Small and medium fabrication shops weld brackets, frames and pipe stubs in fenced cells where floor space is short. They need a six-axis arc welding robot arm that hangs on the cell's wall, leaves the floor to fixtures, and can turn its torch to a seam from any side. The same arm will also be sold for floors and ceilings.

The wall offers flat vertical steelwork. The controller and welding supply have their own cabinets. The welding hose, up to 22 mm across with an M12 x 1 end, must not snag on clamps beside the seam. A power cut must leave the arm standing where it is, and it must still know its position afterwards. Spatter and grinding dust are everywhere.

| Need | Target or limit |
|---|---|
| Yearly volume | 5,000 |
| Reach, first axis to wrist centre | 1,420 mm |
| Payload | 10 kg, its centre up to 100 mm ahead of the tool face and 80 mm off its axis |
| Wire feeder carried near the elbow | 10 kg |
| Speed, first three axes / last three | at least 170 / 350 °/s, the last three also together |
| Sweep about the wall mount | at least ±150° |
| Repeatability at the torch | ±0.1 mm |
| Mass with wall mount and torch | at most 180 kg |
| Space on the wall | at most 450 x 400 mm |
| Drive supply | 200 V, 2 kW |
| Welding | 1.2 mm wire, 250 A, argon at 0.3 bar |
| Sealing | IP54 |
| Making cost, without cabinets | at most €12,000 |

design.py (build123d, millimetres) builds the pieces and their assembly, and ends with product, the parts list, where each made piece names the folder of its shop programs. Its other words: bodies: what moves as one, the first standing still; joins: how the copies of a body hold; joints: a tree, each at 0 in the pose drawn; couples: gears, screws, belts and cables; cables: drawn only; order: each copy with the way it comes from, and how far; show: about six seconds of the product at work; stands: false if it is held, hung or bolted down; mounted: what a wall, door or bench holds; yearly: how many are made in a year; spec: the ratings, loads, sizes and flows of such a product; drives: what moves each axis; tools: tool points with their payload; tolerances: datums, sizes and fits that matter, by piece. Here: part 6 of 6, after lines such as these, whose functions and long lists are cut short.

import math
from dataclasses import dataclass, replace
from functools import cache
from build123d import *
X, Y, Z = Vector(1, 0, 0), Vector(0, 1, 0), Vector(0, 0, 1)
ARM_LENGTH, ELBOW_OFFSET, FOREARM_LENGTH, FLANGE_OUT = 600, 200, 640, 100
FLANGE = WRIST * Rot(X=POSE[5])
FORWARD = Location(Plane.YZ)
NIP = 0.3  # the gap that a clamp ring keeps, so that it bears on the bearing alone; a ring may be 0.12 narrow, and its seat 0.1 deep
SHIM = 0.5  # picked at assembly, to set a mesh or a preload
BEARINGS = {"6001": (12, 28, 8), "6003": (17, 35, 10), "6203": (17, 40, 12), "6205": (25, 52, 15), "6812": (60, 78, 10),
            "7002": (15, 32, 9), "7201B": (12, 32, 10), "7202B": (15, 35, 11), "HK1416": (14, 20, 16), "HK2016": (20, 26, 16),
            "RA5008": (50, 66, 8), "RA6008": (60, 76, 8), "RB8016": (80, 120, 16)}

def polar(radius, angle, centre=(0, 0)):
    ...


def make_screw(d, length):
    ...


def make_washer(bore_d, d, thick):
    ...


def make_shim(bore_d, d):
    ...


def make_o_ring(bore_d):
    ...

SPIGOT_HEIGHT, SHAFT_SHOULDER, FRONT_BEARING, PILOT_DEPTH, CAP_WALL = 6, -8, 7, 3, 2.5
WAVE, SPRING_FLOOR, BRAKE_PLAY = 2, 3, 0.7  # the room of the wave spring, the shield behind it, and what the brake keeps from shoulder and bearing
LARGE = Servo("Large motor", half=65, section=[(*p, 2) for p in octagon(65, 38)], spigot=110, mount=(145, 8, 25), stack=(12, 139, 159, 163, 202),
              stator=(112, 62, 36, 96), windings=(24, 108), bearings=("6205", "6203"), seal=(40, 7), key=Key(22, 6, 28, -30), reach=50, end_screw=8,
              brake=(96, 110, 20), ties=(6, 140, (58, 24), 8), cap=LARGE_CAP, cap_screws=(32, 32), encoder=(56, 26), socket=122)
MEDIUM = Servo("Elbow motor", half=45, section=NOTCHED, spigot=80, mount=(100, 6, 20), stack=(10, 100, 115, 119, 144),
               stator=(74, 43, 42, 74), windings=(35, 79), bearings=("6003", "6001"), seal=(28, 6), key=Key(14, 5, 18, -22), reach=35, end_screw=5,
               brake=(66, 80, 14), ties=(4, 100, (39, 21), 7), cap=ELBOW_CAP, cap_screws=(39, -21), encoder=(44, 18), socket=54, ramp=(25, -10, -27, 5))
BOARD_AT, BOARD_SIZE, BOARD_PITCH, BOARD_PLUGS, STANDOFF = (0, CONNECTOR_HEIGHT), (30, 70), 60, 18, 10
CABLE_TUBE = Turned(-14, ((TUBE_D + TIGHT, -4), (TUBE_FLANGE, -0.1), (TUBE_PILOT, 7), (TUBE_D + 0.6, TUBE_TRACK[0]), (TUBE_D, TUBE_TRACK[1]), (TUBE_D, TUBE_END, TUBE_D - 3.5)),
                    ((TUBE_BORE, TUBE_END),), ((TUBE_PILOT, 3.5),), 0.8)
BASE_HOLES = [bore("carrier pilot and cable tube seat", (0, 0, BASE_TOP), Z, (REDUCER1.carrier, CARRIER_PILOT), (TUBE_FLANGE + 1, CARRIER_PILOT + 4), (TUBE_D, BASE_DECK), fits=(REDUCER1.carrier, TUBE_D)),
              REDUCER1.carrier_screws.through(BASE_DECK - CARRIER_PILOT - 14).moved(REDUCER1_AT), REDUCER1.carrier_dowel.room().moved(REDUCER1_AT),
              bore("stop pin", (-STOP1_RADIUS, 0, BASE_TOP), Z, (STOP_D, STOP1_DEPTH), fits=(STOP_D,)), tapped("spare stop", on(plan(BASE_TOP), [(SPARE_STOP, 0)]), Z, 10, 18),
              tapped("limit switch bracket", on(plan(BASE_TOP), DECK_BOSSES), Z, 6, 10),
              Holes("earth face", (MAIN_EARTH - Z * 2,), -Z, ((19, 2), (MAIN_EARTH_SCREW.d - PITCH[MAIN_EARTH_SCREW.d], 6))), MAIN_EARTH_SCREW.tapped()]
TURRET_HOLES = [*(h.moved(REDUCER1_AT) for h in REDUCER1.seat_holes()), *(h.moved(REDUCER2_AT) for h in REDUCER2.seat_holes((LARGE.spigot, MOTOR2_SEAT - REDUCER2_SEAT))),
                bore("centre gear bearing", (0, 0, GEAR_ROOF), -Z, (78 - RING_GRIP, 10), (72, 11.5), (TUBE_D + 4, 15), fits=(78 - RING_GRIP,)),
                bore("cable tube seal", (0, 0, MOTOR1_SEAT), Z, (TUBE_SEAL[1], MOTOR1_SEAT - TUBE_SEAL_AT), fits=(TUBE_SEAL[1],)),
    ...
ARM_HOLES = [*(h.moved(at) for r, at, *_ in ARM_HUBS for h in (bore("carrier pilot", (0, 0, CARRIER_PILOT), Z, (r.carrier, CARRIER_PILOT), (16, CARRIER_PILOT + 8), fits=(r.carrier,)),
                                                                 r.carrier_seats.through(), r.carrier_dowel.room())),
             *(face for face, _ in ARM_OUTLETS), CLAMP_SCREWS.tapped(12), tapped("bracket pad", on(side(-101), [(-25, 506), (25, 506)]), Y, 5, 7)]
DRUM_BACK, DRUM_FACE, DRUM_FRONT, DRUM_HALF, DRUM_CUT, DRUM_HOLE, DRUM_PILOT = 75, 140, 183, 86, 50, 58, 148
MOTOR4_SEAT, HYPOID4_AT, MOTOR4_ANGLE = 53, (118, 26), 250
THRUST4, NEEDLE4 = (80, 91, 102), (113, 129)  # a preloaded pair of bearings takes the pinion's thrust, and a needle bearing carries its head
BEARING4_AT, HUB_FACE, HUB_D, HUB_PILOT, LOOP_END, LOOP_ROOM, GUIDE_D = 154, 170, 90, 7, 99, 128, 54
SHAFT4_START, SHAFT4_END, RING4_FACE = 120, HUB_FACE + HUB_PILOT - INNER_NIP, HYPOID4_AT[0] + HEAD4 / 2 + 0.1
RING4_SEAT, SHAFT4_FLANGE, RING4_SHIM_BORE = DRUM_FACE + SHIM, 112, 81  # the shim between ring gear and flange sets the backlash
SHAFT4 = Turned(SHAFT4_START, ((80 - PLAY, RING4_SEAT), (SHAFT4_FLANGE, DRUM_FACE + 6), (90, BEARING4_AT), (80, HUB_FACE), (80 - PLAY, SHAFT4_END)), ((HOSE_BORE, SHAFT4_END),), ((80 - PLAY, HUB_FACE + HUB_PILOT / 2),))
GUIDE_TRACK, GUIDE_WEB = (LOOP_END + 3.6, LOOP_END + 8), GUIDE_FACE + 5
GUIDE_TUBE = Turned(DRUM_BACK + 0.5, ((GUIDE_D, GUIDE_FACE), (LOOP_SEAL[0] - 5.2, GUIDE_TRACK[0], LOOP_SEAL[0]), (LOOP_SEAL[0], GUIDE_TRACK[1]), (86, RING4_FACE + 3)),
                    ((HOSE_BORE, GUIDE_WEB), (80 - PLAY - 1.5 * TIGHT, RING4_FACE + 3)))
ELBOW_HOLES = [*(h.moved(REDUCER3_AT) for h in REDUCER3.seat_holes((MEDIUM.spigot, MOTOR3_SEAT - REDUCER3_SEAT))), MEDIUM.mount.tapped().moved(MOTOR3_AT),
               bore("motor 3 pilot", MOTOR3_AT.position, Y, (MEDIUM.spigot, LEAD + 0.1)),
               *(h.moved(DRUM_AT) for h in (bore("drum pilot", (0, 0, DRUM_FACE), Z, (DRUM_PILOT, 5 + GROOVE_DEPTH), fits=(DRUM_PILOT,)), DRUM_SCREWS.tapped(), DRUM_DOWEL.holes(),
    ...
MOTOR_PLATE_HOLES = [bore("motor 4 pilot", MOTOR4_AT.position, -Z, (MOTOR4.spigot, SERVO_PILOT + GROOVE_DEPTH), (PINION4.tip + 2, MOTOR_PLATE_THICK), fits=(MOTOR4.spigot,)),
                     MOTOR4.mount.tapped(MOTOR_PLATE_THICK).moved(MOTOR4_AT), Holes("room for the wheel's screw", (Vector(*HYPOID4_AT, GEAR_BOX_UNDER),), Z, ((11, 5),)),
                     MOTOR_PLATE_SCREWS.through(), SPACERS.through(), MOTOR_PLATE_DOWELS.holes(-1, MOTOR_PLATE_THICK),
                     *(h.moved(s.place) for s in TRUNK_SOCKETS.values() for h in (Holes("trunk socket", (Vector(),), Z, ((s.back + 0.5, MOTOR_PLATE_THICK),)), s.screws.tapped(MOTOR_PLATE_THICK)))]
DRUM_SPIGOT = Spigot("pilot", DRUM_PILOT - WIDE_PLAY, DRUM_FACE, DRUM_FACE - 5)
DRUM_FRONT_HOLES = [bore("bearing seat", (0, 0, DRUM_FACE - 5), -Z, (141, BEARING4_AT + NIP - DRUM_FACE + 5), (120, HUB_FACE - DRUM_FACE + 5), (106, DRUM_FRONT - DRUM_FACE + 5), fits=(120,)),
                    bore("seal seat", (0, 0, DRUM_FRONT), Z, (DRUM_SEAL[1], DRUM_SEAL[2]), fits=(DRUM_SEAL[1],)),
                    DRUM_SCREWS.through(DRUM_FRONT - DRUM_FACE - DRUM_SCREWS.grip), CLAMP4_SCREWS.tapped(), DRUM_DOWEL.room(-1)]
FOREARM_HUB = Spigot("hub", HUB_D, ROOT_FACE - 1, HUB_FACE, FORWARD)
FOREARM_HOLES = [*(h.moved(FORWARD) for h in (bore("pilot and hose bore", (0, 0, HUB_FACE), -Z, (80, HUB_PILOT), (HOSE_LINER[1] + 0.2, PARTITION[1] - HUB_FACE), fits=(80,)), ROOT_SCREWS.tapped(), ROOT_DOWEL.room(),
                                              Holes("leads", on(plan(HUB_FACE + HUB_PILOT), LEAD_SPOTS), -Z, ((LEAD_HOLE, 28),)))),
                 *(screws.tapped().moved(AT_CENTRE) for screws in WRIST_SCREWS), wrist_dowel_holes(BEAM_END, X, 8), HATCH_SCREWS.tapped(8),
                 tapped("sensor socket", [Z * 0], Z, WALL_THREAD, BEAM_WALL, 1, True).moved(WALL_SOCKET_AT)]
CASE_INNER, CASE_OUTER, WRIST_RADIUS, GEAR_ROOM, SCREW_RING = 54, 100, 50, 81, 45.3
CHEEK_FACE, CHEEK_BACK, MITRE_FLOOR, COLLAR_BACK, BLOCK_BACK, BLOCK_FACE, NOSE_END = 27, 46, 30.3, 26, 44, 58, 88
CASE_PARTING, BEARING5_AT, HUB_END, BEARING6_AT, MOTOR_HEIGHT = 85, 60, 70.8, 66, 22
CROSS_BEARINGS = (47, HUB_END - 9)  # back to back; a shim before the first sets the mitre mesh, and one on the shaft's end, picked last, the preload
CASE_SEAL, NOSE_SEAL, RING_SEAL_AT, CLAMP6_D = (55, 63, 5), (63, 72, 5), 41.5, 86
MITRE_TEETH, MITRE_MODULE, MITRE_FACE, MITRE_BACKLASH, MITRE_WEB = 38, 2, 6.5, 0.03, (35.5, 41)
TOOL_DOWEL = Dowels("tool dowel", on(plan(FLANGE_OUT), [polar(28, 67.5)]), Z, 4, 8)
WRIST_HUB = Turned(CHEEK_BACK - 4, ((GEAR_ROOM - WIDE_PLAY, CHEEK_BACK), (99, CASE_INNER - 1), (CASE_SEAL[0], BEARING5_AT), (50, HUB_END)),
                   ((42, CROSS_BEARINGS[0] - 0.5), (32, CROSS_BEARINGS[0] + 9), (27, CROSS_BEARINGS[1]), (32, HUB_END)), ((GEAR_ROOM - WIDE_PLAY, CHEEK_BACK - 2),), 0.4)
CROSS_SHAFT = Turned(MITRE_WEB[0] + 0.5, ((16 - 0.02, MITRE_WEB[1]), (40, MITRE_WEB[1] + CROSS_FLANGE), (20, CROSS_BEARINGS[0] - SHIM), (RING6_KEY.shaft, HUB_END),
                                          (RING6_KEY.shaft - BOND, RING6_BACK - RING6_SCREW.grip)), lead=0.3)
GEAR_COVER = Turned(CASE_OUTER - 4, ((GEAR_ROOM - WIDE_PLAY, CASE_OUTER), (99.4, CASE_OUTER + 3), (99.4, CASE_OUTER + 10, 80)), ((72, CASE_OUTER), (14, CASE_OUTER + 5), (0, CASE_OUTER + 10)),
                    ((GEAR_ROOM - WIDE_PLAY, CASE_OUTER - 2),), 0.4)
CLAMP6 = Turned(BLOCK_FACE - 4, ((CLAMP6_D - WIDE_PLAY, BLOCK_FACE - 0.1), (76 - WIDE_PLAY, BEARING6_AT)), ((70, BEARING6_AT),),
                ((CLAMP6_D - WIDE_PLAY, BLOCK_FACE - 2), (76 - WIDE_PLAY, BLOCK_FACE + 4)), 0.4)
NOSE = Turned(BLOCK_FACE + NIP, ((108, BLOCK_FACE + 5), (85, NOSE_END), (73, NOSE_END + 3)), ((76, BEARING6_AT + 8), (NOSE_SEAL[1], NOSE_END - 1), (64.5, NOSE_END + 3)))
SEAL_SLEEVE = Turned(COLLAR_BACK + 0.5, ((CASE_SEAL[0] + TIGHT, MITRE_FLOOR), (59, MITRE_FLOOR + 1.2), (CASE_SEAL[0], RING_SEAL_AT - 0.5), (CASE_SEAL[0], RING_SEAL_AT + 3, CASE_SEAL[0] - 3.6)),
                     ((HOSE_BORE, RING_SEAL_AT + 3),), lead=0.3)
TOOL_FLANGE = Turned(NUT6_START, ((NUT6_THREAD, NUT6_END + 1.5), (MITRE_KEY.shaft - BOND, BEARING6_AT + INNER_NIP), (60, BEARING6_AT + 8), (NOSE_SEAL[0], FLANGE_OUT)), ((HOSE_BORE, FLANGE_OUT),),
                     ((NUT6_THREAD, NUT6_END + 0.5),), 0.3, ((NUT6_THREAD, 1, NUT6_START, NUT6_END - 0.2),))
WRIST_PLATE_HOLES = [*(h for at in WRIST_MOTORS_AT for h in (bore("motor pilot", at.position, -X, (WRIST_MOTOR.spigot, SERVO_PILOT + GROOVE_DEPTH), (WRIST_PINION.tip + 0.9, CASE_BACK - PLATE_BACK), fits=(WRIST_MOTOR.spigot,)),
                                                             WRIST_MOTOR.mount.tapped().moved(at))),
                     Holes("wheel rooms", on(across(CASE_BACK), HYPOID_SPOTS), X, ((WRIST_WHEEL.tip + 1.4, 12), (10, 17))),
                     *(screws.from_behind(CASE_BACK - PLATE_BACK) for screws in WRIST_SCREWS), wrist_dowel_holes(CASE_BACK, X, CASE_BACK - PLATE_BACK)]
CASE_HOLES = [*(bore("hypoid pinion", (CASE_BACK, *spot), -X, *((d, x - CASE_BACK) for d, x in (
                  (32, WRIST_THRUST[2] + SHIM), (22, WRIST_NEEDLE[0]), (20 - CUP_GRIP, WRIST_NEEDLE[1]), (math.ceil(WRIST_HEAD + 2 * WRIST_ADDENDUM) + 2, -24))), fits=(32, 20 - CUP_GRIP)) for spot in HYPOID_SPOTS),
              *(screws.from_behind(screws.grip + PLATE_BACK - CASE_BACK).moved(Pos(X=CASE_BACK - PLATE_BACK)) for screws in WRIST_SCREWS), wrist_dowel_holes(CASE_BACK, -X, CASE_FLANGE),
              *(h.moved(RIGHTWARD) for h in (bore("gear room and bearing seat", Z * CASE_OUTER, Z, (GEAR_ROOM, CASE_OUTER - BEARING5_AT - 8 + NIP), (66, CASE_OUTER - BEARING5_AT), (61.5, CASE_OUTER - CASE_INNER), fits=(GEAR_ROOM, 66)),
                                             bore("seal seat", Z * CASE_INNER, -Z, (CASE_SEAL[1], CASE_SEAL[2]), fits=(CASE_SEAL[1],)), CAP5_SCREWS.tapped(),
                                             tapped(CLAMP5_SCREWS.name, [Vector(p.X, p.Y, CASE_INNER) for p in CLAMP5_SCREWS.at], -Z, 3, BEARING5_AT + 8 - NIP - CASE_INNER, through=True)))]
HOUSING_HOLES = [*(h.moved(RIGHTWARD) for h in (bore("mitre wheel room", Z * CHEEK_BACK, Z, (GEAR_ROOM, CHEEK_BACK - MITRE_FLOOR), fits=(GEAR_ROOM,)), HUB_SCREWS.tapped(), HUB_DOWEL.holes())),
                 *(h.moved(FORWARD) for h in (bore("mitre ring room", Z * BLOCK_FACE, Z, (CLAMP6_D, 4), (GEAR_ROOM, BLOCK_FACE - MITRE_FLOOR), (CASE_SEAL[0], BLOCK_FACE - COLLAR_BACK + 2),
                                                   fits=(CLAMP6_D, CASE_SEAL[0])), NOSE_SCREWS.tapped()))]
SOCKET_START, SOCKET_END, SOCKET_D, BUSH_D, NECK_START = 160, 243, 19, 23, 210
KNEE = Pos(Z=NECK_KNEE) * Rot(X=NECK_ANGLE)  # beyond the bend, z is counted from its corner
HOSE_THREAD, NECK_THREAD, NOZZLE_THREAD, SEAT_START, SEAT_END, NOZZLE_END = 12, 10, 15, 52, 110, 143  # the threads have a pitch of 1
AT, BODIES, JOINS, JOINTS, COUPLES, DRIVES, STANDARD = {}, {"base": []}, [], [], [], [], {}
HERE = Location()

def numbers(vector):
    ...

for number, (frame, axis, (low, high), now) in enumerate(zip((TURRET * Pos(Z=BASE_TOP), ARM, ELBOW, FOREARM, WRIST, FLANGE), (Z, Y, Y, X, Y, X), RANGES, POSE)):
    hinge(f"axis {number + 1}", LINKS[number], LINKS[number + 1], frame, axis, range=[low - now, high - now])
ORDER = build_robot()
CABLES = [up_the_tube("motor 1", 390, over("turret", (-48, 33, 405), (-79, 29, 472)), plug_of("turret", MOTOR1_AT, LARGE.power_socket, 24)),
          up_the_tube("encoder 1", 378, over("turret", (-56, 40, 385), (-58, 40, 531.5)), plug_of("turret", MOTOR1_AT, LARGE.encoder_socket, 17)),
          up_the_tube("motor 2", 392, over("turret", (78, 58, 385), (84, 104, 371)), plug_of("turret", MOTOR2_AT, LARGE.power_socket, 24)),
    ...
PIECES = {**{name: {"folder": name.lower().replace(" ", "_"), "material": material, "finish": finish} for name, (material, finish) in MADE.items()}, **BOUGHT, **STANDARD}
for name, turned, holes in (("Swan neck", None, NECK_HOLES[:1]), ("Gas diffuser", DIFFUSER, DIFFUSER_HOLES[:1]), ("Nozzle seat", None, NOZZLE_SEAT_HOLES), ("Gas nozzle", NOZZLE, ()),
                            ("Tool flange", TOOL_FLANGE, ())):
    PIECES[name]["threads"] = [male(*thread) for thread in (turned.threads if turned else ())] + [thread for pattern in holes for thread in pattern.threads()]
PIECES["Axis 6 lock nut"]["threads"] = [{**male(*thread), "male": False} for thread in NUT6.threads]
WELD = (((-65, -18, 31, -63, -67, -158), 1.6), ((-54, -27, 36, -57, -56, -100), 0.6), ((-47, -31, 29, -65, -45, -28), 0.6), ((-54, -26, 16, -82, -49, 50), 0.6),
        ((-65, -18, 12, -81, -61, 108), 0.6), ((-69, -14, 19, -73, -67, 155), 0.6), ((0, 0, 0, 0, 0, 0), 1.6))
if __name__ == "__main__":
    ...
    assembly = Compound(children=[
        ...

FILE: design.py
        *[at * make_o_ring(127.5) for at in AT["O-ring 127.5x1.5"]],  # O-ring 127.5x1.5
        *[at * make_o_ring(143.5) for at in AT["O-ring 143.5x1.5"]],  # O-ring 143.5x1.5
        *[at * make_o_ring(147.5) for at in AT["O-ring 147.5x1.5"]],  # O-ring 147.5x1.5
        *[at * make_o_ring(187.5) for at in AT["O-ring 187.5x1.5"]],  # O-ring 187.5x1.5
        *[at * make_screw(3, 10) for at in AT["Screw M3x10"]],  # Screw M3x10
        *[at * make_screw(3, 8) for at in AT["Screw M3x8, thread lock"]],  # Screw M3x8, thread lock
        *[at * make_screw(3, 10) for at in AT["Screw M3x10, nylon patch"]],  # Screw M3x10, nylon patch
        *[at * make_screw(3, 12) for at in AT["Screw M3x12, thread lock"]],  # Screw M3x12, thread lock
        *[at * make_screw(4, 8) for at in AT["Screw M4x8, nylon patch"]],  # Screw M4x8, nylon patch
        *[at * make_screw(4, 8) for at in AT["Screw M4x8, thread lock"]],  # Screw M4x8, thread lock
        *[at * make_screw(4, 10) for at in AT["Screw M4x10, thread lock"]],  # Screw M4x10, thread lock
        *[at * make_screw(4, 12) for at in AT["Screw M4x12"]],  # Screw M4x12
        *[at * make_screw(4, 12) for at in AT["Screw M4x12, thread lock"]],  # Screw M4x12, thread lock
        *[at * make_screw(4, 16) for at in AT["Screw M4x16, thread lock"]],  # Screw M4x16, thread lock
        *[at * make_screw(4, 20) for at in AT["Screw M4x20, thread lock"]],  # Screw M4x20, thread lock
        *[at * make_screw(4, 100) for at in AT["Screw M4x100, thread lock"]],  # Screw M4x100, thread lock
        *[at * make_screw(5, 6) for at in AT["Screw M5x6"]],  # Screw M5x6
        *[at * make_screw(5, 10) for at in AT["Screw M5x10, thread lock"]],  # Screw M5x10, thread lock
        *[at * make_screw(5, 12) for at in AT["Screw M5x12"]],  # Screw M5x12
        *[at * make_screw(5, 12) for at in AT["Screw M5x12, thread lock"]],  # Screw M5x12, thread lock
        *[at * make_screw(5, 20) for at in AT["Screw M5x20, thread lock"]],  # Screw M5x20, thread lock
        *[at * make_screw(5, 35) for at in AT["Screw M5x35, thread lock"]],  # Screw M5x35, thread lock
        *[at * make_screw(5, 40) for at in AT["Screw M5x40, thread lock"]],  # Screw M5x40, thread lock
        *[at * make_screw(5, 55) for at in AT["Screw M5x55, thread lock"]],  # Screw M5x55, thread lock
        *[at * make_screw(5, 60) for at in AT["Screw M5x60, thread lock"]],  # Screw M5x60, thread lock
        *[at * make_screw(6, 10) for at in AT["Screw M6x10, thread lock"]],  # Screw M6x10, thread lock
        *[at * make_screw(6, 20) for at in AT["Screw M6x20, thread lock"]],  # Screw M6x20, thread lock
        *[at * make_screw(6, 45) for at in AT["Screw M6x45, thread lock"]],  # Screw M6x45, thread lock
        *[at * make_screw(6, 70) for at in AT["Screw M6x70, thread lock"]],  # Screw M6x70, thread lock
        *[at * make_screw(6, 140) for at in AT["Screw M6x140, thread lock"]],  # Screw M6x140, thread lock
        *[at * make_screw(8, 20) for at in AT["Screw M8x20, thread lock"]],  # Screw M8x20, thread lock
        *[at * make_screw(8, 25) for at in AT["Screw M8x25, thread lock"]],  # Screw M8x25, thread lock
        *[at * make_screw(8, 30) for at in AT["Screw M8x30, thread lock"]],  # Screw M8x30, thread lock
        *[at * make_screw(8, 40) for at in AT["Screw M8x40, thread lock"]],  # Screw M8x40, thread lock
        *[at * make_screw(8, 50) for at in AT["Screw M8x50, thread lock"]],  # Screw M8x50, thread lock
        *[at * make_screw(10, 30) for at in AT["Screw M10x30, thread lock"]],  # Screw M10x30, thread lock
        *[at * make_screw(10, 35) for at in AT["Screw M10x35, thread lock"]],  # Screw M10x35, thread lock
        *[at * make_screw(16, 45) for at in AT["Screw M16x45, thread lock"]],  # Screw M16x45, thread lock
        *[at * make_shim(6, 14) for at in AT["Shim 6x14"]],  # Shim 6x14
        *[at * make_shim(15, 21) for at in AT["Shim 15x21"]],  # Shim 15x21
        *[at * make_shim(26, 32) for at in AT["Shim 26x32"]],  # Shim 26x32
        *[at * make_shim(29, 35) for at in AT["Shim 29x35"]],  # Shim 29x35
        *[at * make_shim(50, 55) for at in AT["Shim 50x55"]],  # Shim 50x55
        *[at * make_shim(58, 65) for at in AT["Shim 58x65"]],  # Shim 58x65
        *[at * make_washer(3, 4.2, STANDOFF) for at in AT["Standoff"]],  # Standoff
        *[at * make_washer(17, 30, 3) for at in AT["Washer M16"]],  # Washer M16
    ])


def close_sizes(patterns, position=0.03, *faces, spigots=()):
    """A milled piece's drawing: its first pilot and the face round it are the datums, and every fit is held to them. faces are points on those that set a bearing's nip."""
    fitted = [holes for holes in patterns if holes.fits]
    first, features = fitted[0], []
    for holes in fitted:
        for top, (d, depth) in zip([0] + [depth for _, depth in holes.steps], holes.steps):
            features += [{"at": numbers(p - holes.out * (top + depth) / 2), "d": d, "size": "H7" if d <= 100 else "H8", "position": position} for p in holes.at if d in holes.fits]
    features += [{"at": numbers(((s.place or HERE) * Pos(s.d / 2, 0, (s.face + s.end) / 2)).position), "size": "h8", "position": position} for s in spigots]
    face = first.at[0] + Plane(first.at[0], z_dir=first.out).x_dir * (first.steps[0][0] / 2 + 1.5)
    return {"general": "ISO 2768-mK", "datums": [numbers(face), features[0]["at"]], "features": features + [{"at": list(p), "place": 0.05} for p in faces]}


def turned_sizes(piece, datum, outside, inside=None, faces=(), place=0.05, more=(), angle=100, position=0.03):
    """A turned piece's drawing. outside and inside give the fit of each step, by its number; the first of them and the face at datum, (radius, z), are the datums.
    faces, (radius, z), are the shoulders that set a nip, a mesh or a spring's room."""
    def spot(radius, z):
        return numbers(Vector(*polar(radius, angle), z))

    features = []
    for steps, fits in ((piece.outside, outside), (piece.inside, inside or {})):
        for k, fit in fits.items():
            (d, end), start = steps[k], steps[k - 1][1] if k else piece.start
            grooved = any(size == d and start < z < end for size, z in piece.grooves)
            features.append({"at": spot(d / 2, start + 0.7 if grooved else (start + end) / 2), "size": fit, **({"position": position} if features else {})})
    return {"general": "ISO 2768-mK", "datums": [spot(*datum), features[0]["at"]], "features": [*features, *({"at": spot(*face), "place": place} for face in faces), *more]}


def motor_sizes(m):
    """The lengths add up to 0.4 either way, and the bearings may be 0.24 narrow: the wave spring's room stays between 1.6 and 2.7."""
    (front_bore, front_d, front_width), (rear_bore, rear_d, _) = (BEARINGS[code] for code in m.bearings)
    rim = m.stator_d / 2 + 2
    return {f"{m.name} front shield": turned_sizes(m.front_shield, (rim, m.flange), {2: "h7", 0: "h7"}, {3: "H7"}, [(front_d / 2 - 1.5, FRONT_BEARING)], 0.1),
            f"{m.name} frame": turned_sizes(m.frame, (rim, m.flange), {}, {0: "H7", 2: "H7"}, [(rim, m.frame_end)], 0.1, angle=10, position=0.05),
            f"{m.name} rear shield": turned_sizes(m.rear_shield, (rim, m.frame_end), {0: "h7"}, {0: "H7"}, [(rear_d / 2 - 2, m.shield_end - SPRING_FLOOR)], 0.1),
            f"{m.name} shaft": turned_sizes(m.shaft, (front_bore / 2 + 1, FRONT_BEARING + front_width), {1: JOURNAL, 6: JOURNAL, 0: "h7"}, None, [(rear_bore / 2 + 0.4, m.rear_bearing)], 0.1, position=0.04)}


JOURNAL = [0, 0.01]  # ground for a pressed inner ring
TOLERANCES = {"Base": close_sizes(BASE_HOLES[:1]), "Turret": close_sizes(TURRET_HOLES, 0.08), "Lower arm": close_sizes(ARM_HOLES, 0.1), **motor_sizes(LARGE), **motor_sizes(MEDIUM),
              "Cable tube": turned_sizes(CABLE_TUBE, (30, CABLE_TUBE.outside[0][1]), {0: "h7", 2: "h9", 4: "h8"}, position=0.04),
              "Elbow casing": close_sizes(ELBOW_HOLES, 0.06, (*polar(25, 70, HYPOID4_AT), THRUST4[0] + NIP), (*polar(16, 70, HYPOID4_AT), THRUST4[2] + SHIM)),
              "Drum front": close_sizes(DRUM_FRONT_HOLES, 0.05, (57, 0, HUB_FACE), (69, 0, BEARING4_AT + NIP), (80, 0, DRUM_FACE), spigots=[DRUM_SPIGOT]),
              "Hollow shaft": turned_sizes(SHAFT4, (42.5, BEARING4_AT), {3: "h6", 0: "h6", 4: "h6"}, None, [(38, SHAFT4_END), (44, RING4_SEAT)]),
              "Guide tube": turned_sizes(GUIDE_TUBE, (38.5, GUIDE_WEB), {2: "h8"}, {1: "H7"}),
              "Motor plate": close_sizes(MOTOR_PLATE_HOLES), "Forearm": close_sizes(FOREARM_HOLES, 0.06, (HUB_FACE + HUB_PILOT, 38.5, 0), spigots=[FOREARM_HUB]), "Wrist plate": close_sizes(WRIST_PLATE_HOLES),
              "Gear case": close_sizes(CASE_HOLES, 0.04, (32, -BEARING5_AT, 0), (37, NIP - BEARING5_AT - 8, 0)),
              "Gear cover": turned_sizes(GEAR_COVER, (41.5, CASE_OUTER), {0: "h8"}),
              "Wrist hub": turned_sizes(WRIST_HUB, (26.2, BEARING5_AT), {3: "h6", 0: "h7"}, {1: "H6", 3: "H6"}, [(17.5, HUB_END), (41.5, CHEEK_BACK), (15, CROSS_BEARINGS[0] + 9), (15, CROSS_BEARINGS[1])]),
              "Cross shaft": turned_sizes(CROSS_SHAFT, (8.7, CROSS_BEARINGS[0] - SHIM), {3: JOURNAL, 0: "h7", 4: "h7"}, None, [(11, MITRE_WEB[1])]),
              "Wrist housing": close_sizes(HOUSING_HOLES, 0.03, (CLAMP6.start, CLAMP6_D / 2 - 1, 0)),
              "Seal sleeve": turned_sizes(SEAL_SLEEVE, (28.4, MITRE_FLOOR), {0: "h7", 2: "h8"}),
              "Nose": {"general": "ISO 2768-mK", "datums": [[41, 0, NOSE.start], [38, 0, BEARING6_AT + 4]],
                       "features": [{"at": [37, 0, BEARING6_AT + 8], "place": 0.03}, {"at": [38, 0, BEARING6_AT + 4], "size": "H7"}, {"at": [NOSE_SEAL[1] / 2, 0, NOSE_END - 4], "size": "H8", "position": 0.05}]},
              "Tool flange": turned_sizes(TOOL_FLANGE, (28, FLANGE_OUT), {2: "h6", 3: "h7", 1: "h7"}, None, [(30.6, BEARING6_AT + 8)], angle=112.5,
                                          more=[{"at": numbers(TOOL_DOWEL.at[0] - Z * 2), "d": TOOL_DOWEL.d, "size": "H7", "position": 0.03}]),
              "Axis 6 clamp ring": turned_sizes(CLAMP6, (38, CLAMP6.start), {0: "h6", 1: "h6"}, None, [(36.5, BEARING6_AT)], 0.03),
              "together": [["Elbow casing", "Motor plate"], ["Forearm", "Wrist plate"], ["Wrist plate", "Gear case"]]}

product = {
    "name": "Wall-mounted six-axis arc welding robot arm",
    "yearly": 5000,  # the same arm is sold for floor, wall and ceiling
    "stands": False,
    "mounted": ["Wall plate-1"],  # in a fenced cell whose gates are in the stop circuit
    "pieces": PIECES,
    "bodies": BODIES,
    "joins": JOINS,
    "joints": JOINTS,
    "couples": COUPLES,
    "drives": DRIVES,
    "tools": [{"on": "Tool flange-1", "at": numbers((FLANGE * Pos(X=FLANGE_OUT)).position), "payload_kg": 10}],
    # The controller's cabinet, with the breaker and every rail's fuse, is left out. Its two-channel stop circuit takes the torque off the amplifiers
    #   and the supply off the brakes.
    # Motor rail: six amplifiers, 200 V three-phase, through the power connector. Peaks: 20 A for motors 1 and 2 (two pins a phase; a 10 mm cable each, 2.5 mm2),
    #   10 A for motor 3, 6 A for motor 4 and 4 A each for motors 5 and 6: the 12 mm trunk and its plug at the elbow, then a 7 mm lead each to motors 3 and 4 (0.75 mm2)
    #   and a flat lead 2 x 8.5 each to motors 5 and 6 (four cores of 0.5 mm2, and two of 0.14 for the brake).
    # Earth: from the power connector to a screw of its own in the base casting and another on the connector plate, through the base's bare feet to the wall plate,
    #   and on a core of each motor's cable to that motor's frame and so to its link.
    # Brake rail: 24 V, 3 A, from the cabinet's brake relay, on two cores of each motor's cable.
    # Encoder rail: 5 V, 1.5 A, with a serial pair for each axis, through the signal connector: a 6 mm cable each to encoders 1 and 2,
    #   the 9 mm trunk and its plug at the elbow, then a screened lead each: 6 mm to encoders 3 and 4, flat 2 x 8.5 to encoders 5 and 6.
    # Backup rail: four AA cells, 6 V, under 1 mA, through the backup board and the signal connector to every encoder's turn counter.
    #   The board's 1.1 F keep the counters for 15 minutes while spent cells are changed.
    # Collision sensor: two 24 V contacts, 10 mA, one in each channel of the stop circuit: through the signal connector, the 9 mm trunk, a flat lead 1.5 x 4 to the socket
    #   in the forearm's wall, and a 3 mm lead through the hollow wrist to the sensor's rear face.
    "cables": CABLES,
    "order": ORDER,
    "tolerances": TOLERANCES,
    "show": [{"move": {f"axis {k + 1}": angle for k, angle in enumerate(angles)}, "seconds": seconds, "steady": seconds < 1} for angles, seconds in WELD],
    # 130 kg for the robot, 27 for the wall plate and 1.5 for the torch; the flow is the shielding gas
    "spec": {"grams": 158500, "volts": 200, "watts": 2000, "ip": 54,
             "flows": [{"of": "argon", "bar": 0.3, "bore": 2, "in": numbers((FLANGE * FORWARD * Pos(Z=SOCKET_START + 2)).position), "out": numbers((FLANGE * FORWARD * KNEE * Pos(4.8, 0, NOZZLE_END - 2)).position)}]},
}
